**Background**

A maker of moulded components for garden tools has its own toolroom and an assembly line with presses and powered screwdrivers. It wants to sell a complete machine: a robotic lawn mower for private gardens. Owners want a short lawn without weekly work. The mower runs at random inside a boundary wire and returns to an existing charging dock by itself.

**Goals**

- Keep lawns of up to 800 m² cut, running day and night, at 0.35 m/s or more.
- Run for 1.15 h per charge at a mean draw of 60 W from an 18 V battery.
- Climb and cross slopes of 20°.
- Let the owner set the cutting height without tools, at least from 30 to 50 mm, in steps of 10 mm or less.
- Sense a bump at full speed, and a lift by the body or the carrying handle. Stop the blades within 2 s of a lift or of the stop control.
- Let the owner change blades and battery with hand tools.

**Constraints**

- Volume: 20,000 a year.
- Works cost: at most 180 euros, battery included, dock excluded.
- Mass: at most 10 kg.
- Size: at most 700 × 450 × 300 mm, to suit the shipping carton.
- Dock: entered nose first. Its two sprung contacts stand 54 mm apart and 110 mm above the ground, and supply 21 V at 2 A.
- Loads: 180 N on the carrying handle with the mower hanging from it, 200 N on the stop control, 3 N m on the height control.
- Environment: outdoors all season in sun, rain, wet clippings and fertiliser. IP44.
- Safety: EN 50636-2-107.
- Parts outside the buyer's own lines should be catalogue items.

---

**What lawn and slope ask of the drive**

I plan for 9 kg, or 88 N. On 20° the slope pulls with 88 × sin 20° = 30 N, and I allow 8 N for rolling on grass. At a wheel radius of 112 mm that is 38 × 0.112 / 2 = 2.1 N m per wheel. A 42 mm brushless gearmotor rated at 3 N m, 6 N m peak, covers it. The controller holds it at 3,500 rpm, which through 100:1 gives 35 rpm, or 0.41 m/s. Wound for just that speed at its rated 20 V, it would fall to 0.41 × 15 / 20 = 0.31 m/s near the end of a charge, when the battery gives only 15 V. So it is wound for 4,200 rpm, which keeps 0.37 m/s there for a fifth more current.

The wheel radius also places the motor. Its underside lies at 112 − 21 = 91 mm, just above the inside of the chassis floor at 87.5 mm. Both gearmotors lie on one line across the chassis, with 76 mm between their ends.

**Two driven wheels behind, casters in front**

Four driven wheels would grip better. Two more gearmotors at 0.67 kg each bring 9 kg to 10.3 kg, over the limit, and add cost. So the rear wheels drive and steer, and the front rolls on casters.

A single caster is cheaper still. With the centre of gravity a third of the way forward, though, the support there is only 111 mm wide to each side. Two casters 124 mm apart make it 131 mm, so I use two.

Their rollers reach 58 mm from the swivel axis and must miss the blade guard. The centres are 184 mm apart, and 184 − 119 − 58 leaves about 7 mm. This places the casters 358 mm ahead of the axle.

If one caster takes the whole 88 N, its 24 mm trail puts 2.1 N m into the stem. Two 608 bearings 22 mm apart answer with about 96 N each, far below their rating.

**A cutter that 60 W can turn**

A 300 mm disc would fit the permitted width. Scaled from 45 W at 220 mm, it needs about 61 W, the whole budget. The 220 mm circle leaves 15 W for motor losses, driving and electronics. It sweeps 0.41 × 0.22 × 3,600 = 325 m² an hour.

A rigid bar blade meets a stone with the inertia of the whole rotor. Three small blades on pivots swing back instead. At 3,100 rpm a blade of about 2.5 g pulls on its pivot with some 25 N, which an M4 shoulder screw in a brass insert carries. The motor drives the disc directly, which saves a belt and its bearings. The stack, from disc to knob and lid, still ends below 269 mm.

**Cutting height in one turn**

A motorised lift costs a fourth drive for a setting that changes a few times a year. A hand knob does it. With an ordinary thread of 5 mm lead, 35 mm would take seven turns and a pointer on the knob could not show the height. A six-start thread of 40 mm lead covers 25 to 60 mm in 315°, so a pointer reads directly. A ball clicks every 45°, or 5 mm.

So steep a thread can be driven backwards, and the ball must hold it. The knob's 3 N m makes at most 2π × 3 / 0.04 = 470 N of thrust. The cutter's cup slides between rails in a guide drum, where keys stop it from turning, and a rubber bellows closes the gap round it.

**A shell that feels bumps and lifts**

Sensing a collision by motor current means pushing first: 6 N m at each wheel is 107 N on the obstacle, if the tyres grip. Instead the whole shell floats on four rubber posts and moves 8 mm when hit at the nose. A magnet under the hood is read through the closed cover.

In a full-speed bump the 7.4 kg behind the shell carries ½ × 7.4 × 0.41² = 0.62 J. A rubber buffer takes it over the last 6 mm, at about 100 N on average.

Each post stands on a sprung plunger with 5 mm of lift and a magnet. At full lift the four springs hold 29 N. With a shell of about 16 N, a hand needs 45 N, half the mower's weight, so the sensors trip before the wheels leave the ground.

**Stopping and carrying**

The stop button is a wide flap between the lids, hinged on the front lid's pin. Two magnets work two separate channels. The button lands on three ribs. If all 200 N falls on an end rib, the contact stress is about 11 MPa, which ASA carries.

The carrying handle sits under the tail. When the mower hangs from it, 180 N gives 90 N at each 4 mm pin. The grip is a channel of PA6-GF30. As a simple beam of 184 mm between the arms, with a section modulus of about 620 mm³, it sees 13 MPa. It swings 6° in the hand, and a magnet in its heel reports the lift.

**Dry electronics in a housing full of openings**

The electronics sit in a tub and cover that meet at one level joint. A 5 mm sponge cord there is squeezed to 3.4 mm by thirteen screws. Wheel shafts and caster stems pass lip seals, and the height spindle passes an O-ring. A breather membrane lets the air expand. Magnets replace every moving switch rod.

The cover is ASA because it shows and stands in the sun. The tub is PP-GF30 for stiffness and resistance to wet fertiliser. They expand differently, so the cover's screw holes are slots that point at the height spindle and keep it centred.

**Battery, boards and leads**

Ten 18650 cells of 2.5 Ah, five in series and two in parallel, give 18 V and 90 Wh. They lie behind the axle over a bottom hatch and load the driven wheels. Cells of 2 Ah would cost less, but their 72 Wh would last only 1.2 h at 60 W when new, and ageing would use up that margin. The main board lies over the motors. A narrow board with the wire pick-up coils lies across the nose, and display and keys sit under the rear lid. The blade motor's leads have a loop for 35 mm of travel. The battery lead has 110 mm of slack and the panel cable 120 mm, so each can be unplugged once its part is lifted out.

**Shapes for 20,000 a year**

This volume carries injection moulds for housings, wheels and mechanisms. It asks for even walls, draft and few slides. Sliding parts such as the motor cup and the plungers are moulded on their sides, so their running faces need no draft. The wheel's steel insert is sintered, axles and pins are headed, and flat gaskets are die cut. Motors, bearings, shaft seals, magnets, cells and standard screws are bought.

**Assembly and service**

Caster bearings and stems are pressed into the tub first, and the wheel drives are screwed to its sides. The cutter is built and sealed on the bench and lowered in from above. Boards, seal and cover follow, then battery, handle and wheels. Plungers, posts, lids and shell come next, and the blades last.

Three screws free the blades and four free the battery hatch. The battery's lead passes into the dry space, so the hatch gasket matters each time. The hatch screws cut their own threads in plastic and will not stand endless use.

**Check against the brief**

- **Size:** met, 599 × 392 × 269 mm of the 700 × 450 × 300 mm allowed.
- **Mass:** met by estimate, 9 of 10 kg, and to be weighed.
- **Speed:** met by calculation, and to be tested. The controller caps it at 0.41 m/s. Near the end of a charge, at 15 V, the motors still give 0.41 × 4,200 / 3,500 × 15 / 20 = 0.37 m/s, against 0.35 m/s.
- **800 m²:** to be tested. A full charge of 5 Ah takes at least 2.5 h at 2 A and lasts 1.5 h, so at most 6 cycles a day sweep about 2,925 m², or 3.7 passes, but the paths are random.
- **Run time:** to be tested. 90 Wh / 60 W is 1.5 h with new cells charged in full, which the dock doesn't quite do, and 1.15 h is left at 77% of capacity.
- **Slope of 20°:** torque met, 2.1 of 3 N m straight up. On a diagonal the weight, 119 mm ahead of the axle, also pulls the nose downhill and raises one wheel to about 2.5 N m. Grip is to be tested. Backing uphill is worst, because weight leaves the driven wheels. They then carry less than 88 × cos 20° × 2/3 = 55 N and must push with 38 N, a grip of over 0.69. If wet grass doesn't give that, the tread needs deeper lugs or the driven wheels more of the weight.
- **Cutting height:** met, 25 to 60 mm in 5 mm steps. A hard push from below may click the knob round. If bumps in the lawn do so in tests, the ball needs a stiffer spring.
- **Bump and lift sensing:** to be tested.
- **Blades within 2 s:** missed if the controller fails. While it works, braking should take 0.9 s, which is to be tested. After the stop button, though not after a lift, hardware also cuts the blade drive at 1.3 s. If the controller fails, the disc coasts for longer after the stop button and may stay driven after a lift, and can cut a hand. Before release the main board must cut the drive and brake the disc within 2 s without the controller in both cases, and this must be tested. The model doesn't have this circuit yet. It has to be worked out how the two stop channels and the five lift signals trip it, and how it keeps the braking current within the bridge's 5.5 A.
- **Handle, 180 N:** met by calculation, with 13 MPa in the grip and about 3 MPa in the tub's lugs. Both plastics carry over 50 MPa.
- **Stop button, 200 N:** to be tested. The contact stress is low, but the bending of button and cover is not worked out.
- **Knob, 3 N m:** to be tested at both end stops.
- **Blade and battery change:** met, with a 3 mm hex key and a cross-head screwdriver.
- **Dock:** met. The contacts stand 54 mm apart and can be reached through the window from 93 to 127 mm above the ground, around the dock's 110 mm. The charge stays a little short of full: the cells need 5 × 4.2 = 21 V, and the charging diode takes part of the dock's 21 V. If tests then show less than 1.15 h of run time, a transistor must replace the diode.
- **IP44 and EN 50636-2-107:** to be tested, as is the blade motor's temperature in its plastic cup. Only that motor's sealed bearing keeps water out along the blade shaft. If it leaks, a lip seal must be added.
- **Sun, rain and fertiliser:** to be tested. The casters' stems and axles are only zinc-plated, and must become stainless if they rust.
- **Catalogue parts:** partly missed. Bearings, shaft seals, cells and standard screws are catalogue items. The wheel motors' faster winding and their shafts' ends, with flats and an M8 thread, may need a special order, as may the blade motor's locating hole, and the springs, boards, rubber bellows, posts and boots, keypad film, die-cut gaskets and stamped, turned, headed and sintered parts are made to drawing. Does the buyer accept these?
- **180 euros:** not costed, and open until parts, moulding and assembly are added up. Two driven wheels, the hand-set height and the direct blade drive serve it.

design.py (build123d, millimetres) builds the pieces and their assembly, and ends with product, the parts list, where each made piece names the folder of its shop programs. Its other words: bodies: what moves as one, the first standing still; joins: how the copies of a body hold; joints: a tree, each at 0 in the pose drawn; stops: copies that meet at the end of a range; loops: pins that close a linkage; couples: gears, screws, belts and cables; followers: pushed along until they touch; rolls: how it runs on the floor; springs: their two ends; cables: drawn only; order: each copy with the way it comes from, and how far; show: about six seconds of the product at work; along: threaded on before the wire is fixed; slings: cloth or cord fast to two bodies; bends: pressed aside as the other moves; yearly: how many are made in a year; spec: the ratings, loads, sizes and flows of such a product; drives: what moves each axis. Part 1 of 4:

FILE: design.py
import functools
import math

from build123d import *

# x runs across, y rearward, z up; the origin lies on the floor under the drive axle.

# ---------------------------------------------------------------- mouldings
CORNER_R, THIN_R, ROOT_BLEND = 2, 1, 0.6  # inside corners of the chassis' walls, of thinner walls, and at the roots of ribs
SHUT_OFF = 3.5  # lean of the edges along which a mould's halves shut on each other

# ---------------------------------------------------------------- shell
SHELL_WALL = 3
SHELL_BASE = 25  # the skin is lofted from here and trimmed by SKIRT_LINE
BAND_DRAFT = 1.1
LIP_DEPTH, LIP_LEAN = 13, 1.2
# Half the shell, nose to tail. Each row: band (plan x, y, top z), root of the side wall, shoulder crease,
# foot of the spine, edge of the spine, edge of the opening. The last five rows are the tail
SHELL_ROWS = [
    ((0, -436, 77), (0, -428, 88), (0, -423, 153), (0, -301, 212), (0, -288, 224), (0, -271, 230)),
    ((32, -435, 77), (31, -427, 88), (30, -422, 153), (20, -300, 212), (17, -288, 224), (14, -271, 230)),
    ((64, -432, 77), (61, -424, 88), (59, -420, 153), (40, -298, 212), (34, -286, 225), (28, -270, 230)),
    ((95, -423, 77), (89, -417, 89), (86, -414, 154), (57, -294, 213), (49, -284, 226), (40, -269, 230)),
    ((123, -407, 78), (114, -403, 90), (111, -401, 158), (70, -286, 215), (61, -279, 227), (49, -265, 231)),
    ((148, -383, 80), (135, -381, 91), (131, -379, 168), (79, -274, 219), (70, -269, 230), (55, -257, 233)),
    ((168, -352, 82), (150, -351, 92), (144, -350, 178), (85, -259, 224), (76, -255, 234), (59, -245, 236)),
    ((182, -316, 84), (159, -316, 93), (152, -317, 187), (90, -241, 229), (81, -238, 238), (62, -231, 239)),
    ((190, -275, 85), (162, -277, 94), (154, -285, 193), (94, -221, 233), (85, -218, 242), (65, -214, 242)),
    ((194, -236, 86), (161, -241, 95), (153, -257, 199), (98, -200, 237), (88, -198, 245), (68, -196, 245)),
    ((196, -203, 88), (158, -211, 97), (149, -234, 206), (101, -181, 240), (91, -179, 248), (70, -178, 248)),
    ((196, -177, 96), (155, -185, 103), (144, -213, 215), (104, -162, 243), (94, -160, 250), (72, -160, 250)),
    ((196, -158, 114), (152, -165, 118), (138, -191, 224), (106, -143, 246), (96, -141, 252), (75, -141, 253)),
    ((196, -144, 145), (148, -150, 146), (131, -166, 232), (108, -123, 248), (99, -121, 255), (77, -121, 256)),
    ((196, -127, 182), (143, -138, 181), (124, -135, 238), (110, -101, 250), (101, -100, 257), (79, -100, 258)),
    ((196, -100, 209), (138, -115, 214), (121, -97, 244), (112, -76, 253), (104, -75, 259), (80, -75, 260)),
    ((196, -64, 226), (135, -73, 235), (121, -56, 249), (114, -46, 255), (106, -46, 261), (82, -46, 262)),
    ((196, -22, 235), (134, -24, 243), (123, -15, 252), (116, -12, 256), (108, -12, 262), (84, -12, 263)),
    ((196, 22, 238), (134, 23, 245), (124, 23, 252), (117, 22, 256), (109, 22, 262), (85, 22, 263)),
    ((196, 62, 234), (134, 63, 242), (125, 59, 249), (118, 56, 253), (110, 56, 258), (86, 54, 260)),
    ((196, 93, 221), (134, 96, 232), (125, 89, 242), (117, 84, 248), (109, 83, 253), (85, 80, 256)),
    ((196, 114, 195), (135, 120, 211), (123, 113, 234), (114, 106, 241), (107, 104, 247), (84, 100, 251)),
    ((193, 131, 164), (136, 136, 185), (119, 130, 222), (109, 124, 234), (103, 122, 242), (81, 114, 247)),
    ((182, 145, 148), (132, 146, 167), (109, 143, 211), (100, 138, 228), (94, 134, 238), (74, 123, 244)),
    ((157, 156, 143), (118, 153, 158), (93, 150, 205), (82, 145, 226), (77, 141, 238), (61, 127, 242)),
    ((116, 161, 142), (91, 155, 155), (67, 152, 203), (57, 147, 225), (54, 143, 240), (42, 129, 242)),
    ((61, 164, 142), (49, 157, 154), (35, 154, 202), (29, 148, 223), (27, 144, 240), (21, 130, 242)),
    ((0, 165, 142), (0, 158, 154), (0, 155, 202), (0, 148, 223), (0, 144, 240), (0, 130, 242)),
]
# For the same rows: crown of the arch, of the side wall and of the hood; height of the cheek and its place
# across the hood; height of the rib on the arch; rounding of the shoulder crease
SHELL_RELIEF = [
    (0, 0, 8, 0, 0.3, 0, 3), (0, 0, 8, 0, 0.3, 0, 3), (0, 0, 8, 0, 0.28, 0, 3), (0, 0, 8, 0, 0.24, 0, 3),
    (0, 0, 8, 0.5, 0.2, 0, 3), (0, 0.5, 6, 3, 0.22, 0, 3), (0, 0.8, 6, 5, 0.29, 0, 3), (0, 1, 7, 6.5, 0.36, 0, 3),
    (0, 1, 7, 5.5, 0.4, 0, 5), (0, 1, 5.5, 2.5, 0.42, 0, 6), (0, 1, 3, 0.5, 0.4, 0, 8), (0, 1, 2, 0, 0.35, 0, 10),
    (0, 1.5, 1.5, 0, 0.35, 0, 12), (1, 2, 1, 0, 0.35, 0, 12), (2, 2, 0.5, 0, 0.35, 0, 12), (2.5, 2, 0.2, 0, 0.35, 0.3, 12),
    (2.5, 0.9, 0, 0, 0.35, 1.8, 12), (2.5, 0.9, 0, 0, 0.35, 2, 12), (2.5, 0.9, 0, 0, 0.35, 2, 12), (2.5, 0.9, 0, 0, 0.35, 1.6, 12),
    (2.5, 0.9, 0, 0, 0.35, 0.3, 12), (2, 1, 0.2, 0, 0.35, 0, 12), (1, 1, 0.4, 0, 0.35, 0, 12), (0, 0.5, 0.5, 0, 0.35, 0, 12),
    (0, 0, 0.5, 0, 0.35, 0, 12), (0, 0, 0.5, 0, 0.35, 0, 12), (0, 0, 0.5, 0, 0.35, 0, 12), (0, 0, 0.5, 0, 0.35, 0, 12),
]
# How far each corner of the section is rounded, from the band to the lip, outside and inside; None: as in SHELL_RELIEF
SHELL_ROUNDS = ((0, 3, 1.5, 1.5, 3, None, 2, 3, 2, 2, 4, 0), (0, 9, 2, 2, 4, None, 4, 4, 4, 4, 11, 0))
NOSE_PANEL = 3  # the raised middle of the nose
PANEL_EDGE = (1.8, 2.25)  # between these rows it drops to the cheeks
# The lower edge seen from the side (y, z): bumper band, wheel arch, tail
SKIRT_LINE = [(-436, 41), (-330, 38), (-113, 38)]  # the arch's front edge leans enough for the mould to shut along it
ARCH_LINE = [SKIRT_LINE[-1], (-109, 85), (-104, 124), (-93, 155), (-74, 181), (-46, 202), (-14, 215), (15, 219), (44, 215), (73, 201), (97, 180), (116, 155), (129, 133), (142, 120)]
WINDOW_W, WINDOW_Z, WINDOW_R = (102, 95), (93, 140), 4  # width below and above, sill and head

# ---------------------------------------------------------------- lids and stop button
LID_WALL, LID_RIB = 2.2, (1.7, 7)
LID_BASE = 215  # the lids are raised from here and trimmed by their lower edge
# Outline (x, y, corner radius), centre and radius of the crown, lower edge at front and rear
LUG_X, LUG_T = 30, 2.2  # the outer lugs of lid and cover meet at LUG_X
FRONT_LID = dict(plan=[(53, -254, 30), (67, -132, 28)], centre=(0, -93, -238), radius=500, skirt=(228, 251.5), hinge=(-139, 245.5), lugs=([LUG_X], 4, 4), catch=(-238, 229), opens=99)
REAR_LID = dict(plan=[(71, -60, 23), (75, 120, 30)], centre=(0, 2, -241), radius=510, skirt=(256.6, 246), hinge=(-47, 251.5), lugs=([12, LUG_X], 4.6, 0.6), catch=(90, 248), opens=90)
LID_STOP = (92, 3, 6)  # length, thickness and height of the wall on which the open rear lid lands
COAMING_INSET, COAMING_END = 3, -152  # the wall under the front lid
HINGE_PIN, PIN_LENGTH, PIN_HEAD, PIN_KNURL = 4, 68, (6.5, 1.4), (4.25, 3.2)  # the knurled neck bites into the first lug
STOP_PLAN, STOP_Y, STOP_Z = (127, 53, 20), -93, (251, 266)
# The button is a flap on the front lid's pin. Its two arms dip under that lid's edge
STOP_PIVOT, STOP_SWING = FRONT_LID["hinge"], 5
ARM_X, ARM_T, ARM_Z, ARM_R = 26, 3.2, (223, 234), 4
STOP_WALL, LANDINGS = 3.3, (-55, 0, 55)
STOP_CEILING = STOP_Z[1] - STOP_WALL
STOP_SPRINGS = [(s * 42, -97) for s in (1, -1)]
STOP_MAGNETS, STOP_MAGNET_Z = [(s * 13, STOP_Y) for s in (1, -1)], 241.2  # one for each stop channel
SHOULDER_PLAN, SHOULDER_TOP = [(66, -86, 3), (75, -86, 3), (75, -62, 3), (59, -65, 3)], 260  # fills the corner between button and rear lid
ELECTRODES, RAIN_DISH, ELECTRODE_L = [(66, -71), (70, -79)], (7, 1.2), 31
ELECTRODE_Z = SHOULDER_TOP - RAIN_DISH[1]

# ---------------------------------------------------------------- wheels
AXLE_Z = 112  # also the radius over the lugs
WHEEL_X, WHEEL_W = 185, 38  # outer face, width
FACE_R, RIM_R, TREAD_R = 100, 103, 108
LUGS, SPOKES = 24, 5
WEB_Z, HUB_Z = (-14, -11), -36  # from the outer face
FACE_SCREW_R = 68
CAP_SEAT = 58
SHAFT_D, SHAFT_END = 12, (10, 8)  # the end's diameter and width across the flats
INSERT_HEX, INSERT_NECK, INSERT_PLAY, WHEEL_HUB_R = 17, 13.6, 0.05, 11.8  # the steel insert in the hub
GEAR_RATIO, MOTOR_D, GEARBOX_L, MOTOR_L = 100, 42, 48, 44
GEARBOX_PCD, GEARBOX_PILOT = 35, 24  # the face of a 42 mm planetary gearbox
PAD_X, PAD_SCREWS, PAD_BORE, MOUNT_PLAN = 129, (56, 34), 45, (70, 54, 8)
GASKET, SQUEEZED = 1.5, 1.2
SPACER_D = 7.2  # screws clamp through these bosses, past their gaskets
SEAT_PRESS = 0.06  # bearing seats are this much under size; each ring is also shut in along its axis
MOUNT_X, MOUNT_T, SCREW_RING_SEAT = PAD_X + SQUEEZED, 3.5, 0.8
CASTER_AT, TRAIL, ROLLER_R, ROLLER_W = (62, -358), 24, 34, 38
FORK_TOP, FORK_GAP, FORK_LEG, AXLE_D = 78, 40, 4, 6
STEM_BEARINGS = (90, 112)  # undersides of the two 608 bearings

# ---------------------------------------------------------------- chassis
WALL = 3.5
FLOOR, RIM = 84, 149
DECK = RIM + WALL
TUB_PLAN = [(72, -380, 22), (119, -325, 30), (119, 117, 24)]
GROOVE_W, GROOVE_DEEP, CORD, FLANGE = 6.8, 3.4, 5, 9
EAR = 15.5  # the cover screws stand this far outside the wall
TONGUE_PLAY, EAR_SLOT = 1.3, (7, 4.6)  # the slots point at the height spindle, from which cover and tub shrink and swell
EARS = [(0, -380, 270), *((s * 95.5, -352.5, 270 + s * 49.5) for s in (1, -1)), *((s * 119, y, 90 - s * 90) for s in (1, -1) for y in (-265, -175, -60, 60)), (55, 117, 90), (-55, 117, 90)]
FRONT_PLINTH, FRONT_TOP = [(59, -263, 22), (67, -100, 6)], 216
REAR_PLINTH, REAR_TOP = [(78, -111, 14), (78, 104, 35)], 236
BAY_Y, BAY_PLAN, BAY_TOP = 65, (107.5, 73.5, 4), 133
HATCH_PLAN, HATCH_SCREWS, HATCH_RIM = (142, 92, 10), (126, 40), 12
HATCH_FOAM, HATCH_GAP, HATCH_WINDOW = 3, 2, (80, 72, 4)  # the gasket, free and squeezed; its ends press the battery against the bay's roof
SWITCH_AT, SWITCH_PANEL, SWITCH_GAP = (75, 106), 2, 0.8  # x and z in the rear wall; wall under its snap wings; its gasket, squeezed
VENT_AT, LEAD_HOLE, GROMMET_Z = (-63, 4), (0, BAY_Y), 124
CARRIER_SCREWS = [(s * 14, y) for s in (1, -1) for y in (-364, -338)]
MAIN_AT, MAIN_SIZE, MAIN_HOLES = (0, -16, 142), (146, 112), (134, 98)
NOSE_AT, NOSE_SIZE, NOSE_HOLES = (0, -284, 118), (196, 70), (140, 54)
PANEL_AT, PANEL_SIZE, PANEL_HOLES = (0, -16, 224.5), (96, 180), (84, 140)
BOARD_T, BOARD_R = 1.6, 3
LIFT_SIZE, LIFT_HOLES, LIFT_PLUG, LIFT_STAND = (32, 18), (24, 0), (0, -5.5), 6.4  # the small boards of the rear and handle lift sensors
MAIN_PLUGS = {"right": (-46, -46), "blade": (-4, -46), "left": (38, -46), "battery": (16, 48), "switch": (51, 48), "charge": (63, 33), "boundary": (-67, 20), "panel": (-16, 49),
              "handle": (-67, 37)}
NOSE_PLUG, PANEL_PLUGS = (-48, 27), {"main": (-26, 44), "rain": (38, -56), "left": (39, 8), "right": (-39, 8)}
BOUNDARY_WIRES = ["+3V3", "GND", "COIL_L", "COIL_R", "LIFT_L", "LIFT_R", "BUMP"]
PANEL_WIRES = ["+3V3", "GND", "SDA", "SCL", "STOP_A", "STOP_B", "START", "RAIN", "TAIL_L", "TAIL_R"]
KEYS = [(x, 46) for x in (-27, -9, 9, 27)] + [(x, 64) for x in (-27, 27)]
DISPLAY_AT, DISPLAY_SIZE, DISPLAY_PINS = (0, 8), (62, 40), 17
KEYPAD_AT, KEYPAD_PLAN, KEYPAD_T, KEY_HOLE = (0, 28), (104, 104, 10), 0.25, 13

# ---------------------------------------------------------------- carrying handle
HANDLE_X, HANDLE_W, HANDLE_Y, HANDLE_BAR = 92, 26, (32, 158), 17  # middle and width of an arm; its ends; width of the grip
HANDLE_TOP, HANDLE_H = FLOOR - 4, 19
HANDLE_PIVOT, HANDLE_SWING, HANDLE_PIN_L, HANDLE_PLAY = (74, 71), 6, 35, 0.5
HEEL_Y, HANDLE_SPRING_Y, HANDLE_STOP_Y = 44, 92, 105

# ---------------------------------------------------------------- charging contacts
CONTACT_X, CONTACT_W, CONTACT_Y, CONTACT_TOP, CONTACT_T = 27, 29, -402, 127, 0.5
CONTACT_SCREW_Y, CHARGE_WIRE = -393, 1.9

# ---------------------------------------------------------------- cutting unit
DISC_Y, CUT_AT, CUT_RANGE = -185, 50, (25, 60)
CUT_R, PIVOT_R, DISC_R = 110, 84, 93
BLADE_L, BLADE_W, BLADE_T, BLADE_BEVEL = 35, 18, 0.6, 20
HUB_D, HUB_L, HUB_AT, HUB_PCD, BLADE_SHAFT = 30, 13, 8, 21, 8
CUP_AT, CUP_R, CUP_H, CUP_FLOOR, CUP_EAR, KEY_W = 23, 38, 113, 3.4, 44, 5
BLADE_MOTOR_D, BLADE_MOTOR_L, BLADE_MOTOR_PCD = 57, 50, 48
MOTOR_PLATE, BEAD_R = (78, 32, 2), (34.8, 37.2)  # outside, bore and thickness of the plate; the bead of the bellows that it clamps
GUARD_T, GUARD_SCREW_R, DOWEL_D, DOWEL_R = 2.6, 32, 3, 21
BLADE_INSERT = (5.6, 8.1)  # hole and length of an M4 heat-set insert, which is 6.3 over its knurl
GUIDE_PLAY = 0.2
SEAT_Z, SEAT_BORE, DRUM_FLANGE, DRUM_SCREW_R, DRUM_TOP = 106, 50, 67, 61, 149
LEAD, STARTS, ROOT_R, CREST_R, THREAD_PLAY = 40, 6, 20, 22.4, 0.25
NUT_H, LUG_SPAN = 11, 40
SLEEVE_Z, SPINDLE_D, SPINDLE_END = (158, 207, 209.7), 16, (13, 9)  # foot, flange, shoulder; diameter, across the flats
KNOB_Z, KNOB_R, DETENT_R, DETENT_BALL, DETENT_FLOOR, CLICKS = 221, 35, 31, 5, 204, 8

# ---------------------------------------------------------------- floating shell
POCKET_DEEP, POCKET_D, POCKET_WALL, CAP_SCREW = 24, 21, 2.6, 18
POCKET_VENT = 2  # a hole in each pocket's floor, by which the sealed plunger breathes into the chassis
POSTS = [(s * x, y, z) for x, y, z in ((90, -258, DECK - POCKET_DEEP), (96, 58, DECK)) for s in (1, -1)]  # floors of the pockets
LIFT, BUMP, BUMP_BACK = 5, 8, 6  # the shell's travel upward, when hit at the nose, and when hit at the tail
POST_AT, POST_BEND, POST_L, BALL_D, SOCKET_H = 29, 12, 39, 16, 13.5  # foot over the pocket's floor, foot to waist, foot to ball; ball to boss
BUMP_MAGNET = (0, -313, 132)
BUFFER_Y, BUFFER_Z, BUFFER_SIZE, BUFFER_STEM = -414, 67, (16, 16), 6  # foot, diameter and length of the rubber buffer on which the band of the nose lands
BUFFER_W, BUFFER_RIB_X, BUFFER_RIB_Y = 22, 7.5, (-379, -331)  # its wall; the two ribs behind that run deep to the first y and out at the second

# ---------------------------------------------------------------- battery
CELL_PITCH, CELL_L, LINK_T = 19.8, 65, 0.3
CASE_PLAN, CASE_WALL, CASE_L = (105, 49, 6), 2, 35.6
HOLDER_Z, CELL_POCKET = (23.5, 33.5), 18.85
MODULE_SIZE, MODULE_Y = (60, 54, 1.2), 18.5  # the protection board, and its underside over the middle of the pack
PACK_Z = BAY_TOP - CASE_PLAN[1] / 2
PACK_PLUG = (13.5, 5.3)  # MR30
CELL_DROP = 1.8  # the cells lie low in the case, under the protection board


# ---------------------------------------------------------------- features
CUT = Mode.SUBTRACT


def lean(height, degrees):
    return abs(height) * math.tan(math.radians(degrees))


def polar(r, degrees):
    return r * math.cos(math.radians(degrees)), r * math.sin(math.radians(degrees))


def both(half):
    """A whole plan from its right half, given front to rear."""
    return [*half, *((-x, *rest) for x, *rest in half[::-1])]


def oblong(w, h, r=0, x=0, y=0):
    return [(x + a * w / 2, y + b * h / 2, r) for a, b in ((1, -1), (1, 1), (-1, 1), (-1, -1))]


def grid(size, at=(0, 0)):
    """The corners of an oblong; its two ends if it has no width."""
    return list(dict.fromkeys((x, y) for x, y, _ in oblong(*size, 0, *at[:2])))


def swung(point, pivot, degrees):
    """A point (y, z) turned about an axis along x."""
    y, z = polar(math.dist(point, pivot), math.degrees(math.atan2(point[1] - pivot[1], point[0] - pivot[0])) + degrees)
    return pivot[0] + y, pivot[1] + z


def outline(corners, grow=0, z=0):
    """A closed wire through corners (x, y[, radius]), counter-clockwise, set out by grow."""
    points, bends = [Vector(c[0], c[1], z) for c in corners], []
    for k, corner in enumerate(corners):
        a, b = (points[k] - points[k - 1]).normalized(), (points[(k + 1) % len(points)] - points[k]).normalized()
        turn = math.atan2(a.cross(b).Z, a.dot(b))
        out = Vector(a.Y + b.Y, -a.X - b.X, 0).normalized()
        tip = points[k] + out * grow / math.cos(turn / 2)
        r = max(corner[2] + math.copysign(1, turn) * grow, 0.2) if corner[2:] and corner[2] else 0
        reach, sag = r * abs(math.tan(turn / 2)), r / math.cos(turn / 2) - r
        bends.append((tip - a * reach, tip - out * math.copysign(sag, turn), tip + b * reach))
    edges = []
    for (start, middle, end), following in zip(bends, bends[1:] + bends[:1]):
        edges += [Edge.make_three_point_arc(start, middle, end)] if (end - start).length > 1e-6 else []
        edges += [Edge.make_line(end, following[0])] if (following[0] - end).length > 1e-6 else []
    return Wire(edges)


def prism(corners, z0, z1, draft=0, grow=0, edge=0):
    """The plan at z0 raised to z1, narrowing by draft, with its far edge rounded."""
    if draft:
        solid = Solid.make_loft([outline(corners, grow, z0), outline(corners, grow - lean(z1 - z0, draft), z1)], ruled=True)
    else:
        solid = Solid.extrude(Face(outline(corners, grow, z0)), (0, 0, z1 - z0))
    return solid.fillet(edge, solid.faces().sort_by(Axis.Z)[-1 if z1 > z0 else 0].edges()) if edge else solid


def turned(*points):
    """A body of revolution about z through (r, z[, corner radius])."""
    return Solid.revolve(Plane.XZ * Face(outline(points)), 360, Axis.Z)


def peg(d, z0, z1, draft=0):
    """A round boss or hole of diameter d at z0, narrowing towards z1."""
    return turned((0, z0), (d / 2, z0), (d / 2 - lean(z1 - z0, draft), z1), (0, z1))


def bore(d, mouth, end, draft=0, lead=0.4):
    """A hole with a lead-in at its mouth."""
    way = math.copysign(lead, end - mouth)
    return turned((0, mouth), (d / 2 + lead, mouth), (d / 2, mouth + way), (d / 2 - lean(end - mouth, draft), end), (0, end))


def tube(outside, inside, z0, z1):
    return turned((inside / 2, z0), (outside / 2, z0), (outside / 2, z1), (inside / 2, z1))


def rib(a, b, t, z0, z1, draft=0.5):
    """A rib from a to b in plan, t thick at its root z0."""
    angle = math.degrees(math.atan2(b[1] - a[1], b[0] - a[0]))
    return Pos((a[0] + b[0]) / 2, (a[1] + b[1]) / 2) * Rot(0, 0, angle) * prism(oblong(math.dist(a, b), t), z0, z1, draft)


def gusset(r0, r1, t, root, tip):
    """A triangular rib along +x: out to r1 at its root, to r0 at its tip."""
    return Solid.make_loft([outline(oblong(r1 - r0 + 0.6, t, 0, (r0 + r1 - 0.6) / 2), 0, root), outline(oblong(0.6, t - 2 * lean(tip - root, 0.6), 0, r0 - 0.3), 0, tip)], ruled=True)


def flatted(d, across, z0, z1, draft=0):
    return (peg(d, z0, z1, draft) & prism(oblong(across, 2 * d), z0, z1, draft)).solid()


def globe(centre, r):
    return Pos(centre) * Rot(0, 90, 0) * Solid.make_sphere(r)


def lug(x, t, y, z, root, r, spread):
    """A hinge lug t thick from x on, round about (y, z), spreading towards its root."""
    way, sign = math.copysign(1, z - root), math.copysign(1, t)
    tip = z + way * r
    side = Plane.YZ * prism([(y - r - lean(tip - root, spread), root), (y + r + lean(tip - root, spread), root), (y + r, tip, r - 0.05), (y - r, tip, r - 0.05)], x - 2 * sign, x + t + 2 * sign)
    return (side & prism(oblong(abs(t), 6 * r, 0, x + t / 2, y), root, tip, 0.5)).solid()


def level(edges, low, high=None):
    """Those of the edges that lie at one height, or between two."""
    return [e for e in edges if all(low - 0.01 < (e @ t).Z < (low if high is None else high) + 0.01 for t in (0, 0.5, 1))]


def crease(solid, edge):
    """1 on a sharp outside edge, -1 in a sharp inside corner, else 0."""
    ways = [face.normal_at(edge @ 0.5) for face in solid.faces() if edge in face.edges()]
    if ways[0].get_angle(ways[-1]) < 20:
        return 0
    return -1 if solid.is_inside(edge @ 0.5 + (ways[0] - ways[1]) * 0.05) else 1


def pockets(room, ribs):
    """What the ribs leave of a room that is open below, with their roots blended."""
    mouth = room.bounding_box().min.Z + 0.1
    return [cell.fillet(ROOT_BLEND, [e for e in cell.edges() if (e @ 0.5).Z > mouth and crease(cell, e)]) for cell in room.cut(*ribs).solids()]


def cross_hole(d, y, z, x0=-2 * LUG_X, x1=2 * LUG_X):
    return Pos(0, y, z) * Rot(0, 90, 0) * peg(d, x0, x1)


def magnet_seat(d, mouth, end, ledge=0.4):
    """A seat in which a 3 mm disc magnet is glued, cored on beyond the ledge that it lies on."""
    way, r = math.copysign(1, end - mouth), d / 2 + 0.1
    return turned((0, mouth), (d / 2 + 0.3, mouth), (r, mouth + 0.3 * way), (r, mouth + 3 * way), (d / 2 - ledge, mouth + 3 * way), (d / 2 - ledge - lean(end - mouth, 0.5), end), (0, end))


def helical(section, z, span):
    """The section (r, dz) carried span degrees along the height thread, from height z on +x."""
    path = Edge.make_helix(LEAD, LEAD * span / 360, ROOT_R, center=(0, 0, z))
    return Solid.sweep(Face(Wire.make_polygon([(r, 0, z + dz) for r, dz in section])), path, is_frenet=True)


# ---------------------------------------------------------------- the shell's skin
def fair(rows, u, mirrored=()):
    """A row between the rows, on a cubic B-spline that runs through them and on into the other half."""
    last = len(rows) - 1
    row = lambda k: rows[k] if 0 <= k <= last else [-v if i in mirrored else v for i, v in enumerate(rows[-k if k < 0 else 2 * last - k])]
    pole = lambda k: [(8 * b - a - c) / 6 for a, b, c in zip(row(k - 1), row(k), row(k + 1))]
    k, t = int(u), u - int(u)
    weights = ((1 - t) ** 3, 3 * t**3 - 6 * t * t + 4, -3 * t**3 + 3 * t * t + 3 * t + 1, t**3)
    return [sum(w * v for w, v in zip(weights, values)) / 6 for values in zip(*(pole(k + i) for i in (-1, 0, 1, 2)))]


def shell_profile(u, inside):
    """The skin's section at row u as a chain of parabolas (start, handle, end), from the band to the lip."""
    line = lambda i, at: Vector(*fair([r[i] for r in SHELL_ROWS], at, (0,)))
    band, root, shoulder, foot, edge, opening = (line(i, u) for i in range(6))
    along = lambda i: line(i, u + 0.01) - line(i, u - 0.01 if u else 0.01) if u else Vector(1, 0, 0)
    arch_crown, wall_crown, hood_crown, cheek, cheek_at, rib, soft = fair(SHELL_RELIEF, u)
    outward = lambda i: Vector(along(i).Y, -along(i).X, 0).normalized()
    base = Vector(band.X, band.Y, SHELL_BASE)
    band -= outward(0) * (band.Z - SHELL_BASE) * math.tan(math.radians(BAND_DRAFT))
    t = min(max((PANEL_EDGE[1] - u) / (PANEL_EDGE[1] - PANEL_EDGE[0]), 0), 1)
    shoulder += Vector(0, -1, 0.3) * NOSE_PANEL * t * t * (3 - 2 * t)
    lip = opening - outward(5) * LIP_LEAN - Vector(0, 0, LIP_DEPTH)

    def crowned(a, b, i, crown, cuts=(0, 1), lifts=(0, 0), humps=(0, 0, 0)):
        up = (along(i).normalized() + along(min(i + 1, 5)).normalized()).cross(b - a).normalized()
        handle = (a + b) / 2 + up * 2 * crown
        mix = lambda s, t: a * (1 - s) * (1 - t) + handle * (s * (1 - t) + t * (1 - s)) + b * s * t
        return [(mix(s, s) + up * p, mix(s, t) + up * ((p + q) / 2 + 2 * hump), mix(t, t) + up * q) for s, t, p, q, hump in zip(cuts, cuts[1:], lifts, lifts[1:], humps)]

    strips = [*crowned(base, band, 0, 0), *crowned(band, root, 0, arch_crown, (0, 0.6, 0.82, 1), (0, 0, 0, 0), (0, rib, 0)), *crowned(root, shoulder, 1, wall_crown),
              *crowned(shoulder, foot, 2, hood_crown, (0, cheek_at, cheek_at + 0.12, 1), (0, cheek, 0, 0), (cheek / 3, 0, 0)),
              *crowned(foot, edge, 3, 0), *crowned(edge, opening, 4, 0.3), *crowned(opening, lip, 5, 0)]
    roundings = [soft + inside if r is None else r for r in SHELL_ROUNDS[inside]]
    chain = []
    for (a, handle, b), before, after in zip(strips, roundings, roundings[1:]):
        start, end = (p + (handle - p) / (1 + ((handle - p).length / r) ** 2) ** 0.5 * 0.9 if r else p for p, r in ((a, before), (b, after)))
        if chain:
            chain.append((chain[-1][2], a, start))
        chain.append((start, handle, end))
    return chain


@functools.cache
def shell_skins():
    """The outer and inner skin as strips of faces, with the rings at their ends."""
    last = len(SHELL_ROWS) - 1
    rows = sorted({k / 2 for k in range(2 * last + 1)} | {1.7, 1.8, 1.9, 2.1, 2.2, 2.3})
    params = [last - u for u in rows[:0:-1]] + [last + u for u in rows]
    on = lambda p, t: p[0] * (1 - t) ** 2 + p[1] * 2 * t * (1 - t) + p[2] * t * t

    def ring(k, t, depth):
        half = []
        for u, (here, ahead, behind) in zip(rows, profiles):
            a, handle, b = here[k]
            along = on(ahead[k], t) - on(behind[k], t) if 0 < u < last else Vector(1 if u == 0 else -1, 0, 0)
            point = on(here[k], t) - along.cross((handle - a) * (1 - t) + (b - handle) * t).normalized() * depth
            half.append(Vector(point.X, point.Y, SHELL_BASE) if k == t == 0 else point)
        return Wire([Edge.make_spline([Vector(-p.X, p.Y, p.Z) for p in half[:0:-1]] + half[:-1], periodic=True, parameters=params)])

    skins = []
    for depth in (0, SHELL_WALL):
        profiles = [[shell_profile(at, depth > 0) for at in (u, min(u + 0.02, last), max(u - 0.02, 0))] for u in rows]
        count = len(profiles[0][0])
        joints = [ring(k, 0, depth) for k in range(count)] + [ring(count - 1, 1, depth)]
        between = lambda k: [] if k in (0, count - 1) else [ring(k, t, depth) for t in (0.25, 0.5, 0.75)]
        skins.append(([Shell.make_loft([joints[k], *between(k), joints[k + 1]]).face() for k in range(count)], joints[0], joints[-1]))
    return skins


def sewn(faces):
    solid = Solid(Shell(faces))
    return solid if solid.volume > 0 else Solid(solid.wrapped.Complemented())


def under_skirt(reach=300):
    """All that lies below the shell's lower edge."""
    at = lambda y, z: Vector(-reach, y, z)
    nose, tail = (-560, SKIRT_LINE[0][1]), (260, ARCH_LINE[-1][1])
    corners = [ARCH_LINE[-1], tail, (tail[0], -20), (nose[0], -20), nose, *SKIRT_LINE]
    edges = [Edge.make_line(at(*p), at(*q)) for p, q in zip(corners, corners[1:])]
    return Solid.extrude(Face(Wire([*edges, Edge.make_spline([at(*p) for p in ARCH_LINE])])), (2 * reach, 0, 0))


def window_core(y0=-412, y1=-500):
    """The charging window, opening out towards the nose."""
    def outline(y):
        more = (y0 - y) * math.tan(math.radians(1.5))
        (below, above), (sill, head) = WINDOW_W, WINDOW_Z
        corners = [(-below / 2 - more, y, sill - more), (below / 2 + more, y, sill - more), (above / 2 + more, y, head + more), (-above / 2 - more, y, head + more)]
        face = Face(Wire.make_polygon(corners))
        return face.fillet_2d(WINDOW_R + more, face.vertices()).outer_wire()
    return Solid.make_loft([outline(y0), outline(y1)], ruled=True)


# ---------------------------------------------------------------- shell, lids and button
def under_skin(x, y):
    """Height of the shell's inner face over (x, y)."""
    hits = [p.Z for face in shell_skins()[1][0] for p, _ in face.find_intersection_points(Axis((x, y, 0), (0, 0, 1)))]
    return max(hits)


@functools.cache
def shell_bosses():
    """Cored pillars for the four sockets and the bump magnet, each let half way into the wall."""
    pillars = []
    for x, y, d, foot in [*((x, y, 7.5, z + POST_AT + POST_L + SOCKET_H) for x, y, z in POSTS), (*BUMP_MAGNET[:2], 16, BUMP_MAGNET[2])]:
        spots = [Vector(x + a, y + b, under_skin(x + a, y + b)) for a, b in (polar(d / 2, k * 120) for k in range(3))]
        up = (spots[1] - spots[0]).cross(spots[2] - spots[0]).normalized()
        middle = sum(spots, Vector()) / 3
        capped = lambda solid, rise: (Pos(x, y) * solid).split(Plane(middle + up * rise, z_dir=up), Keep.BOTTOM)
        core = magnet_seat(12, foot, middle.Z + 15) if d > 12 else bore(2.8, foot, middle.Z + 15, 0.3)
        pillars.append(capped(peg(d, foot, middle.Z + 15, -0.6), SHELL_WALL * 0.6) - capped(core, -0.8))
    return pillars


def make_shell():
    (outer, outer_base, outer_lip), (inner, inner_base, inner_lip) = shell_skins()
    with BuildPart() as shell:
        add(sewn([*outer, *inner, Face(outer_base, [inner_base]), Shell.make_loft([outer_lip, inner_lip], ruled=True).face()]))
        add([under_skirt(), window_core()], mode=CUT)
        add(shell_bosses())
    return shell.part


def lid_room(lid, deep=0):
    room = (prism(both(lid["plan"]), LID_BASE, 285, 2, 1.2 - LID_WALL) & globe(lid["centre"], lid["radius"] - LID_WALL - deep)).solid()
    return room if deep else room.fillet(THIN_R, room.faces().filter_by(GeomType.SPHERE).edges())


def under_lid(lid):
    """All that lies below a lid's sloping lower edge."""
    (front, rear), ((_, y0, _), (_, y1, _)) = lid["skirt"], lid["plan"]
    return Plane((0, y0, front), x_dir=(1, 0, 0), z_dir=(0, front - rear, y1 - y0)) * prism(oblong(300, 600), 0, -150)


def lid_ribs(lid):
    """A cross of ribs that spreads the load on the catch, and a rib along the lid from each hinge lug."""
    y, crown = lid["catch"][0], lid["centre"][2] + lid["radius"]
    along = [0, *(s * (x - 0.1 - LUG_T / 2) for x in lid["lugs"][0] for s in (1, -1))]
    return [rib(a, b, LID_RIB[0], crown, LID_BASE - 1, 0.55) for a, b in (*(((x, y - 200), (x, y + 200)) for x in along), ((-100, y), (100, y)))]


def make_lid(lid):
    (pin_y, pin_z), (catch_y, catch_z), (places, r, _) = lid["hinge"], lid["catch"], lid["lugs"]
    under = globe(lid["centre"], lid["radius"] - LID_WALL / 2)
    with BuildPart() as part:
        add(prism(both(lid["plan"]), LID_BASE, 285, 2, 1.2))
        add(globe(lid["centre"], lid["radius"]), mode=Mode.INTERSECT)
        fillet(part.faces().filter_by(GeomType.SPHERE).edges(), 3)
        add(pockets(lid_room(lid), lid_ribs(lid)), mode=CUT)
        add(under_lid(lid), mode=CUT)
        add(lid_room(lid, LID_RIB[1]), mode=CUT)
        add([lug(s * (x - 0.1), -s * LUG_T, pin_y, pin_z, pin_z + 20, r + 0.5, 6) & under for x in places for s in (1, -1)])
        add(Pos(0, catch_y) * peg(9, catch_z, 285, -1) & under)
        add(Pos(0, catch_y) * magnet_seat(6, catch_z, 285) & globe(lid["centre"], lid["radius"] - LID_WALL), mode=CUT)
        add(cross_hole(HINGE_PIN + 0.3, pin_y, pin_z, -LUG_X - 1, LUG_X + 1), mode=CUT)
    return part.part


def make_front_lid():
    return make_lid(FRONT_LID)


def make_rear_lid():
    return make_lid(REAR_LID)


def arm_slab(side):
    return prism(oblong(ARM_T, 4 * STOP_PLAN[1], 0, side * ARM_X, STOP_Y), STOP_Z[1], ARM_Z[0] - 1, 0.5)


def arm_back():
    """The upper edge of an arm (y, z), from the button's skirt down to its bend and up over its eye."""
    (y, z), high, r, front = STOP_PIVOT, ARM_Z[1], ARM_R, STOP_Y - STOP_PLAN[1] / 2
    return [(front, STOP_Z[0]), (front - 3.5, high, 2), (y + r + lean(z - high, SHUT_OFF), high, 1.5), (y + r - lean(r, SHUT_OFF), z + r, r - 0.1), (y - r, z + r, r - 0.1), (y - r, z)]


def stop_arm(side):
    """From the pin down, under the edge of the open front lid and up into the button. At rest its elbow bears on the plinth."""
    y, low, r = STOP_PIVOT[0], ARM_Z[0], ARM_R
    front, rear = STOP_Y - STOP_PLAN[1] / 2, STOP_Y + STOP_PLAN[1] / 2 - STOP_WALL
    plinth = lambda at: REAR_PLINTH[0][1] - lean(REAR_TOP - at, 2)
    profile = [(y - r + 0.5, low, 4), (plinth(low), low, 1), (plinth(REAR_TOP + 3), REAR_TOP + 3, 3), (STOP_Y - 3, STOP_Z[0] + 1, 3), (rear + 1, STOP_Z[0] + 1), (rear, STOP_CEILING + 1),
               (front + STOP_WALL, STOP_CEILING + 1), (front + 1, STOP_Z[0]), *arm_back()]
    return Plane.YZ * prism(profile, -LUG_X, LUG_X) & arm_slab(side)


def make_stop_button():
    (low, top), plan, ceiling = STOP_Z, oblong(*STOP_PLAN, 0, STOP_Y), STOP_CEILING
    ribs = [arm_slab(1), arm_slab(-1), rib((0, STOP_Y - STOP_PLAN[1]), (0, STOP_Y + STOP_PLAN[1]), 2.2, ceiling + 0.5, low)]
    with BuildPart() as button:
        add(prism(plan, low, top, 7, edge=3))
        add(pockets(prism(plan, low, ceiling, 7, -STOP_WALL, THIN_R), ribs), mode=CUT)
        add([stop_arm(s) for s in (1, -1)])
        add(cross_hole(HINGE_PIN + 0.2, *STOP_PIVOT), mode=CUT)
        with Locations(*STOP_SPRINGS):  # spring seats
            add(turned((2, ceiling), (3.8, ceiling), (3.6, ceiling - 4), (2.1, ceiling - 4)))
        with Locations(*STOP_MAGNETS):  # magnet bosses
            add(peg(15.8, ceiling, STOP_MAGNET_Z, 0.8))
            add(magnet_seat(12, STOP_MAGNET_Z, ceiling), mode=CUT)
    return button.part


def pin_shank(length):
    (neck, long), r = PIN_KNURL, HINGE_PIN / 2
    return [(0, -length), (r - 0.4, -length), (r, 0.4 - length), (r, -long - 0.4), (neck / 2, -long), (neck / 2, 0)]


def make_pin(length):
    head, high = PIN_HEAD
    with BuildPart() as pin:
        add(turned(*pin_shank(length), (head / 2, 0), (head / 2, high, 0.5), (0, high)))
    return pin.part


def make_hinge_pin():
    return make_pin(PIN_LENGTH)


def make_handle_pin():
    return make_pin(HANDLE_PIN_L)


def make_rain_electrode():
    with BuildPart() as pin:
        add(turned((0, -ELECTRODE_L), (1.2, -ELECTRODE_L), (1.5, 0.6 - ELECTRODE_L), (1.5, 0), (2.9, 0), (2.9, 2.2, 1.8), (0, 2.2)))
    return pin.part


# ---------------------------------------------------------------- drive wheel: z outward from its outer face
RIM_EDGE = -0.8
RIM_KEYS = 12


def insert_hexagon(z0=HUB_Z, z1=WEB_Z[0]):
    return prism([(*polar(INSERT_HEX / math.sqrt(3), 60 * k), 1) for k in range(6)], z0, z1)


def insert_blank():
    """The outside of the hub's insert: a hexagon, and a neck that comes up through the web to the washer."""
    return insert_hexagon() + peg(INSERT_NECK, *WEB_Z)


def insert_bore(z0=HUB_Z, z1=WEB_Z[1]):
    return flatted(*(size + INSERT_PLAY for size in SHAFT_END), z0, z1)


def make_wheel_insert():  # the nut clamps it against the shaft's shoulder
    with BuildPart() as insert:
        add(insert_blank())
        add(insert_bore(), mode=CUT)
    return insert.part


def make_wheel_body():
    middle, (web0, web1), edge = -WHEEL_W / 2, WEB_Z, RIM_EDGE
    with BuildPart() as wheel:
        add(turned((0, HUB_Z), (WHEEL_HUB_R, HUB_Z), (WHEEL_HUB_R + 0.3, web0, 1), (FACE_R - 0.2, web0, 1), (FACE_R + 0.2, -WHEEL_W), (RIM_R - 0.3, -WHEEL_W), (RIM_R, middle),
                   (RIM_R - 0.3, edge), (FACE_R + 1, edge), (FACE_R + 0.8, web1, 1), (0, web1)))
        with PolarLocations(0, 2 * SPOKES, 18):  # ribs
            add(rib((8, 0), (FACE_R + 1, 0), 2.2, web0 + 0.5, web0 - 14))
        add(turned((44, web0), (46.2, web0), (46, web0 - 14), (44.2, web0 - 14)))
        with PolarLocations(RIM_R, RIM_KEYS, 15):  # keys for the tread
            add([prism(oblong(2.4, 5), middle, middle + way * 12, 1) for way in (1, -1)])
        add(insert_blank(), mode=CUT)
        with PolarLocations(FACE_SCREW_R, SPOKES, 180 / SPOKES):
            add(peg(3.3, web0, web1), mode=CUT)
    return wheel.part


def make_tread():
    middle = -WHEEL_W / 2
    with BuildPart() as tread:
        add(turned((RIM_R - 0.3, -WHEEL_W), (TREAD_R - 0.5, -WHEEL_W, 1.2), (TREAD_R, middle), (TREAD_R - 0.5, RIM_EDGE, 1.2), (RIM_R - 0.3, RIM_EDGE), (RIM_R, middle)))
        tooth = [(TREAD_R - 2, -4.6), (AXLE_Z, -2.4, 0.8), (AXLE_Z, 2.4, 0.8), (TREAD_R - 2, 4.6)]
        for start, end in ((0, RIM_EDGE - 0.5), (180 / LUGS, 0.5 - WHEEL_W)):  # two rows, half a pitch apart
            with PolarLocations(0, LUGS, start):
                add(prism(tooth, middle, end, 1))
        with PolarLocations(RIM_R, RIM_KEYS, 15):
            add([prism(oblong(2.4, 5), middle, middle + way * 12, 1) for way in (1, -1)], mode=CUT)
    return tread.part


FACE_WALL = 2
# A pocket lies between each two spokes, and a point of the star round the hub slopes down into it
POCKET_PLAN, POCKET_FLOOR, POCKET_DRAFT = [(36, -20, 3), (84, -32, 4), (91, 0, 80), (84, 32, 4), (36, 20, 3)], -7, 22
STAR_POINT = [(30, 20, 0.6), (92, 3, -5)]  # radius, half width on the pocket's floor, top


def wheel_pocket(grow=0):
    def section(r, half, top):
        width = lambda z: half - grow * 1.1 - (z - POCKET_FLOOR) * math.tan(math.radians(POCKET_DRAFT))
        low, high, root = POCKET_FLOOR - grow - 1, top - grow, POCKET_FLOOR + 0.1
        foot = [(width(low), low)] if grow else [(width(root) + 4, low), (width(root), root, THIN_R)]  # on the face that shows, the foot is blended into the floor
        return Plane.YZ * outline(both([*foot, (width(high), high)]), 0, r)
    return prism(POCKET_PLAN, 0.5, POCKET_FLOOR - grow, POCKET_DRAFT, grow * 1.1, 0 if grow else THIN_R) - Solid.make_loft([section(*row) for row in STAR_POINT], ruled=True)


def make_wheel_face():
    with BuildPart() as face:
        add(turned((CAP_SEAT / 2, 0), (FACE_R, 0, 2), (FACE_R, -5), (FACE_R - 1.8, -5), (FACE_R - 2, -FACE_WALL), (CAP_SEAT / 2, -FACE_WALL)))
        with PolarLocations(0, SPOKES):
            add(wheel_pocket(FACE_WALL).split(Plane.XY.offset(-1), Keep.BOTTOM))
        fillet(level(face.edges(Select.NEW), -FACE_WALL), THIN_R)
        with PolarLocations(0, SPOKES):
            add(wheel_pocket(), mode=CUT)
        add(turned((32, 0), (35, 0), (34.3, 1, 0.5), (32.3, 1, 0.5)))  # ring round the hub cap
        with PolarLocations(FACE_SCREW_R, SPOKES, 180 / SPOKES):
            add(peg(6.4, -FACE_WALL, WEB_Z[1], 1))
            add(bore(2.3, WEB_Z[1], -FACE_WALL, 0.3), mode=CUT)
    return face.part


def make_hub_cap():
    seat = CAP_SEAT / 2
    with BuildPart() as cap:
        add(turned((0, 10.6), (28, 10, 2), (30.58, 0.9), (30.6, 0), (seat - 0.1, 0), (seat - 0.1, -FACE_WALL), (seat + 0.45, -FACE_WALL), (seat + 0.45, -FACE_WALL - 0.4),
                   (seat - 0.5, -5), (seat - 1.6, -5),
                   (seat - 1.8, 0), (26.2, 8, 0.8), (0, 8.6)))
    return cap.part


# ---------------------------------------------------------------- wheel drive: z outward from the gearbox's face
def make_motor_mount():
    with BuildPart() as mount:
        add(prism(oblong(*MOUNT_PLAN), 0, MOUNT_T, 1))
        add(peg(29.4, MOUNT_T, 16, 0.6))
        with PolarLocations(0, 4):
            add(gusset(14.5, 25, 2.2, MOUNT_T, 15))
        seat = turned((0, 0), (GEARBOX_PILOT / 2 + 0.5, 0), ((GEARBOX_PILOT - SEAT_PRESS) / 2, 3), ((GEARBOX_PILOT - SEAT_PRESS) / 2, 8), (0, 8))
        add([seat, peg(20.6, 8, 11, 1), bore(22, 16, 11)], mode=CUT)  # seats of a 6901 bearing and a 12 x 22 x 5 lip seal
        with PolarLocations(GEARBOX_PCD / 2, 4, 45):
            add([peg(3.4, 0, MOUNT_T), peg(5.6, 0, SCREW_RING_SEAT)], mode=CUT)  # with the seat of a 3.5 x 1 O-ring
        with Locations(*grid(PAD_SCREWS)):
            add(peg(SPACER_D, 0, -SQUEEZED, 2))
            add(peg(4.6, -SQUEEZED, MOUNT_T), mode=CUT)
    return mount.part


def make_mount_gasket():
    with BuildPart() as gasket:
        add(prism(oblong(*MOUNT_PLAN), 0, GASKET))
        add(peg(PAD_BORE, 0, GASKET), mode=CUT)
        with Locations(*grid(PAD_SCREWS)):
            add(peg(SPACER_D + 0.4, 0, GASKET), mode=CUT)
    return gasket.part


def make_gearbox_case():
    with BuildPart() as case:
        add(turned((SHAFT_D / 2 + 0.03, 2), (9.5, 2), (9.5, 1.7), (10.5, 1.7), (10.5, 2), (GEARBOX_PILOT / 2 - 0.02, 2), (GEARBOX_PILOT / 2 - 0.02, 0), (MOTOR_D / 2, 0),
                   (MOTOR_D / 2, -GEARBOX_L), (4.53, -GEARBOX_L),
                   (4.53, 3 - GEARBOX_L), (18, 3 - GEARBOX_L), (18, -12), (SHAFT_D / 2 + 0.03, -12)))
        add(peg(19, 1.5, 2), mode=CUT)
        with PolarLocations(GEARBOX_PCD / 2, 4, 45):
            add(peg(3, 0, -8), mode=CUT)
    return case.part


SHAFT_SHORT = 1  # the flats end this far inside the wheel's insert, so that the washer clamps the insert


def make_gearbox_output():
    shoulder, washer = WHEEL_X + HUB_Z - MOUNT_X, WHEEL_X + WEB_Z[1] - MOUNT_X
    with BuildPart() as output:
        add(turned((0, -27), (17, -27), (17, -12.1), (SHAFT_D / 2, -12.1), (SHAFT_D / 2, shoulder), (0, shoulder)))  # last planet carrier and shaft
        end, r = washer - SHAFT_SHORT, SHAFT_END[0] / 2
        add(flatted(*SHAFT_END, shoulder, end) & turned((0, shoulder), (r + 1, shoulder), (r + 1, end - 1.6), (r - 0.6, end), (0, end)))
        add(turned((0, end - 1), (3.9, end - 1), (4, end), (4, washer + 12), (3.2, washer + 13), (0, washer + 13)))
    return output.part


def make_gearbox_input():
    with BuildPart() as sun:
        add(turned((0, -27.5), (17, -27.5), (17, 3.1 - GEARBOX_L), (4.5, 3.1 - GEARBOX_L), (4.5, -GEARBOX_L), (2.5, -GEARBOX_L), (2.5, 11 - GEARBOX_L), (0, 11 - GEARBOX_L)))
    return sun.part


def motor_case(d, length, shaft, rotor):
    """A brushless motor's case, stator and bearings; its face lies at z = 0."""
    r, s = d / 2, shaft / 2 + 0.03
    return turned((s, 0), (r, 0, 0.6), (r, -length, 1.5), (0, -length), (0, 2 - length), (s, 2 - length), (s, 8 - length), (rotor / 2 + 0.5, 8 - length),
                  (rotor / 2 + 0.5, -9), (s, -9))


def motor_rotor(length, shaft, rotor, tip):
    s = shaft / 2
    return turned((0, 2.5 - length), (s, 2.5 - length), (s, 8.1 - length), (rotor / 2, 8.1 - length), (rotor / 2, -9.1), (s, -9.1), (s, tip - 0.5), (s - 0.5, tip), (0, tip))


def make_wheel_motor():
    with BuildPart() as motor:
        add(motor_case(MOTOR_D, MOTOR_L, 5, 20))
    return motor.part


def make_wheel_rotor():
    with BuildPart() as rotor:
        add(motor_rotor(MOTOR_L, 5, 20, 11))
    return rotor.part


# ---------------------------------------------------------------- caster: z up from the floor, the roller towards -y
STEM_FOOT, STEM_KNURL = 68, 9
CLIP_Z = STEM_BEARINGS[1] + 7.1


def make_caster_stem():
    with BuildPart() as stem:
        add(turned((0, STEM_FOOT), (STEM_KNURL / 2 - 0.5, STEM_FOOT), (STEM_KNURL / 2, STEM_FOOT + 0.5), (STEM_KNURL / 2, FORK_TOP, 0.4), (6, FORK_TOP),
                   (6, STEM_BEARINGS[0] - 0.5), (5.5, STEM_BEARINGS[0]), (4, STEM_BEARINGS[0]),
                   (4, CLIP_Z), (3, CLIP_Z), (3, CLIP_Z + 0.8), (4, CLIP_Z + 0.8), (4, CLIP_Z + 2.5), (3.5, CLIP_Z + 3), (0, CLIP_Z + 3)))  # 608 seats, DIN 6799 groove
    return stem.part

def make_caster_fork():
    under, half, tip = FORK_TOP - 3.5, FORK_GAP / 2, ROLLER_R - 8
    side = [(-TRAIL - 8, tip, 7.9), (-TRAIL + 13.5, tip, 7.9), (11, FORK_TOP - 12, 10), (11.5, FORK_TOP), (-TRAIL - 9, FORK_TOP)]
    front = [(-half - 0.3, tip), (-half + 0.3, under, 1.5), (half - 0.3, under, 1.5), (half + 0.3, tip), (half + FORK_LEG - 0.7, tip), (half + FORK_LEG - 0.1, FORK_TOP),
             (-half - FORK_LEG + 0.1, FORK_TOP), (-half - FORK_LEG + 0.7, tip)]
    with BuildPart() as fork:
        add(Plane.YZ * prism(side, -30, 30))
        add(Plane.XZ * prism(front, -50, 50), mode=Mode.INTERSECT)
        add(peg(15.6, under, STEM_FOOT - 2, 1))
        add(rib((-half - 1, 0), (half + 1, 0), 2.4, under, STEM_FOOT))
        add(make_caster_stem(), mode=CUT)
        add(cross_hole(AXLE_D + 0.2, -TRAIL, ROLLER_R), mode=CUT)
    return fork.part


AXLE_HEAD = FORK_GAP / 2 + FORK_LEG - 0.5  # the axle's head and clip lie this far from the middle


def make_caster_axle():
    grip = 2 * AXLE_HEAD
    with BuildPart() as axle:
        add(turned((0, 2), (5, 2, 0.6), (5, 0), (AXLE_D / 2, 0), (AXLE_D / 2, -grip), (2.5, -grip), (2.5, -grip - 0.8), (AXLE_D / 2, -grip - 0.8),
                   (AXLE_D / 2, -grip - 2.5), (AXLE_D / 2 - 0.5, -grip - 3), (0, -grip - 3)))
    return axle.part


def make_roller_half():
    r, side, hub = ROLLER_R, ROLLER_W / 2, AXLE_D / 2 + 0.15
    with BuildPart() as half:
        add(turned((r, 0), (r - 0.5, side - 1, 12), (8, side - 1), (7, side + 0.6), (hub + 0.4, side + 0.6), (hub, side), (hub + 0.2, 0), (hub + 2.2, 0),
                   (hub + 2.5, side - 3.5, 1), (r - 3, side - 3.5, 9.5), (r - 2.5, 0)))
        with PolarLocations(0, 6):  # ribs
            add(rib((hub + 1.5, 0), (r - 1, 0), 1.8, side - 3, 0.5) & turned((0, 0), (r - 1.5, 0), (r - 2, side - 2.5, 10.5), (0, side - 2.5)))
        add(tube(2 * r - 2.6, 2 * r - 5, -1.5, 0) & prism(oblong(r, 2 * r, 0, r / 2 + 0.5), -2, 2))  # tongue and step locate the halves for welding
        add(tube(2 * r - 2.4, 2 * r - 5.6, 0, 1.7) & prism(oblong(r, 2 * r, 0, -r / 2), -2, 2), mode=CUT)
    return half.part


# ---------------------------------------------------------------- chassis
def ear_places():
    return [Location((x, y), angle) * Pos(EAR, 0) for x, y, angle in EARS]


def ear_plan():
    return [(FLANGE - EAR - 1, -9), (6, -5, 4.5), (6, 5, 4.5), (FLANGE - EAR - 1, 9)]


def pad_plane(side):
    """On a wheel's axis at x = 0, with z pointing out through that wheel."""
    return Plane((0, 0, AXLE_Z), x_dir=(0, side, 0), z_dir=(side, 0, 0))


def tub_body(inset=0):
    return prism(both(TUB_PLAN), RIM, FLOOR + inset, 1, -inset, edge=5 - inset)


def bay_body(grow=0):
    return prism(oblong(*BAY_PLAN, 0, BAY_Y), FLOOR, BAY_TOP + grow, 0.7, grow, edge=CORNER_R + grow)


def seat_body(grow=0):
    return Pos(0, DISC_Y) * turned((0, FLOOR), (71 + grow, FLOOR), (67.5 + grow, SEAT_Z - WALL + grow, CORNER_R + grow * 0.7), (0, SEAT_Z - WALL + grow))


CASTERS = [(s * CASTER_AT[0], CASTER_AT[1]) for s in (1, -1)]
DRUM_SCREWS = [(x, DISC_Y + y) for x, y in (polar(DRUM_SCREW_R, 45 + 90 * k) for k in range(4))]
UNDER_SCREWS = [*grid(HATCH_SCREWS, (0, BAY_Y)), *CARRIER_SCREWS]
TOWER_TOP = STEM_BEARINGS[1] + 7


def pad_holes():
    wall_x = TUB_PLAN[1][0]
    return [bore(PAD_BORE, PAD_X, wall_x - WALL - 1.5, 0.5), *(Pos(x, y) * bore(3.4, PAD_X, wall_x - 2.2, 0.3) for x, y in grid(PAD_SCREWS))]


def grommet_hole(y0=TUB_PLAN[0][1] - 1):
    return Pos(0, 0, GROMMET_Z) * Rot(-90, 0, 0) * peg(10, y0, TUB_PLAN[0][1] + WALL + 1)


SWITCH_Y = TUB_PLAN[2][1] - lean(RIM - SWITCH_AT[1] + 4, 1) - WALL + SWITCH_PANEL
SWITCH_SEAT = Plane((SWITCH_AT[0], SWITCH_Y, SWITCH_AT[1]), x_dir=(1, 0, 0), z_dir=(0, 1, 0)).location
HANDLE_LUGS = [(s * (HANDLE_X + way * (HANDLE_W / 2 + HANDLE_PLAY)), s * way * WALL) for s in (1, -1) for way in (1, -1)]
HANDLE_SPRINGS = [(s * HANDLE_X, HANDLE_SPRING_Y) for s in (1, -1)]
# The lift boards lie with their sensors towards the magnets: under the two rear plungers, and over the handle's heel
TAIL_SENSORS = [Pos(x, y, RIM - LIFT_STAND - BOARD_T) * Rot(0, 0, math.copysign(90, -x)) for x, y, _ in POSTS[2:]]
HANDLE_SENSOR = Pos(-HANDLE_X, HEEL_Y, FLOOR + WALL + LIFT_STAND + BOARD_T) * Rot(180, 0, 0)


def switch_hole(reach=5):
    return SWITCH_SEAT * (prism(oblong(19.2, 12.9), -SWITCH_PANEL - 1, 0) + prism(oblong(23, 17, 1), 0, reach, -5))


def lift_bosses(sensor):
    """The two bosses of a lift board, and their pilot holes."""
    spots = [sensor * Pos(at) for at in grid(LIFT_HOLES)]
    return [at * peg(6.2, BOARD_T, BOARD_T + LIFT_STAND + 0.5, -1) for at in spots], [at * bore(2.3, BOARD_T, BOARD_T + 8.5, 0.3) for at in spots]
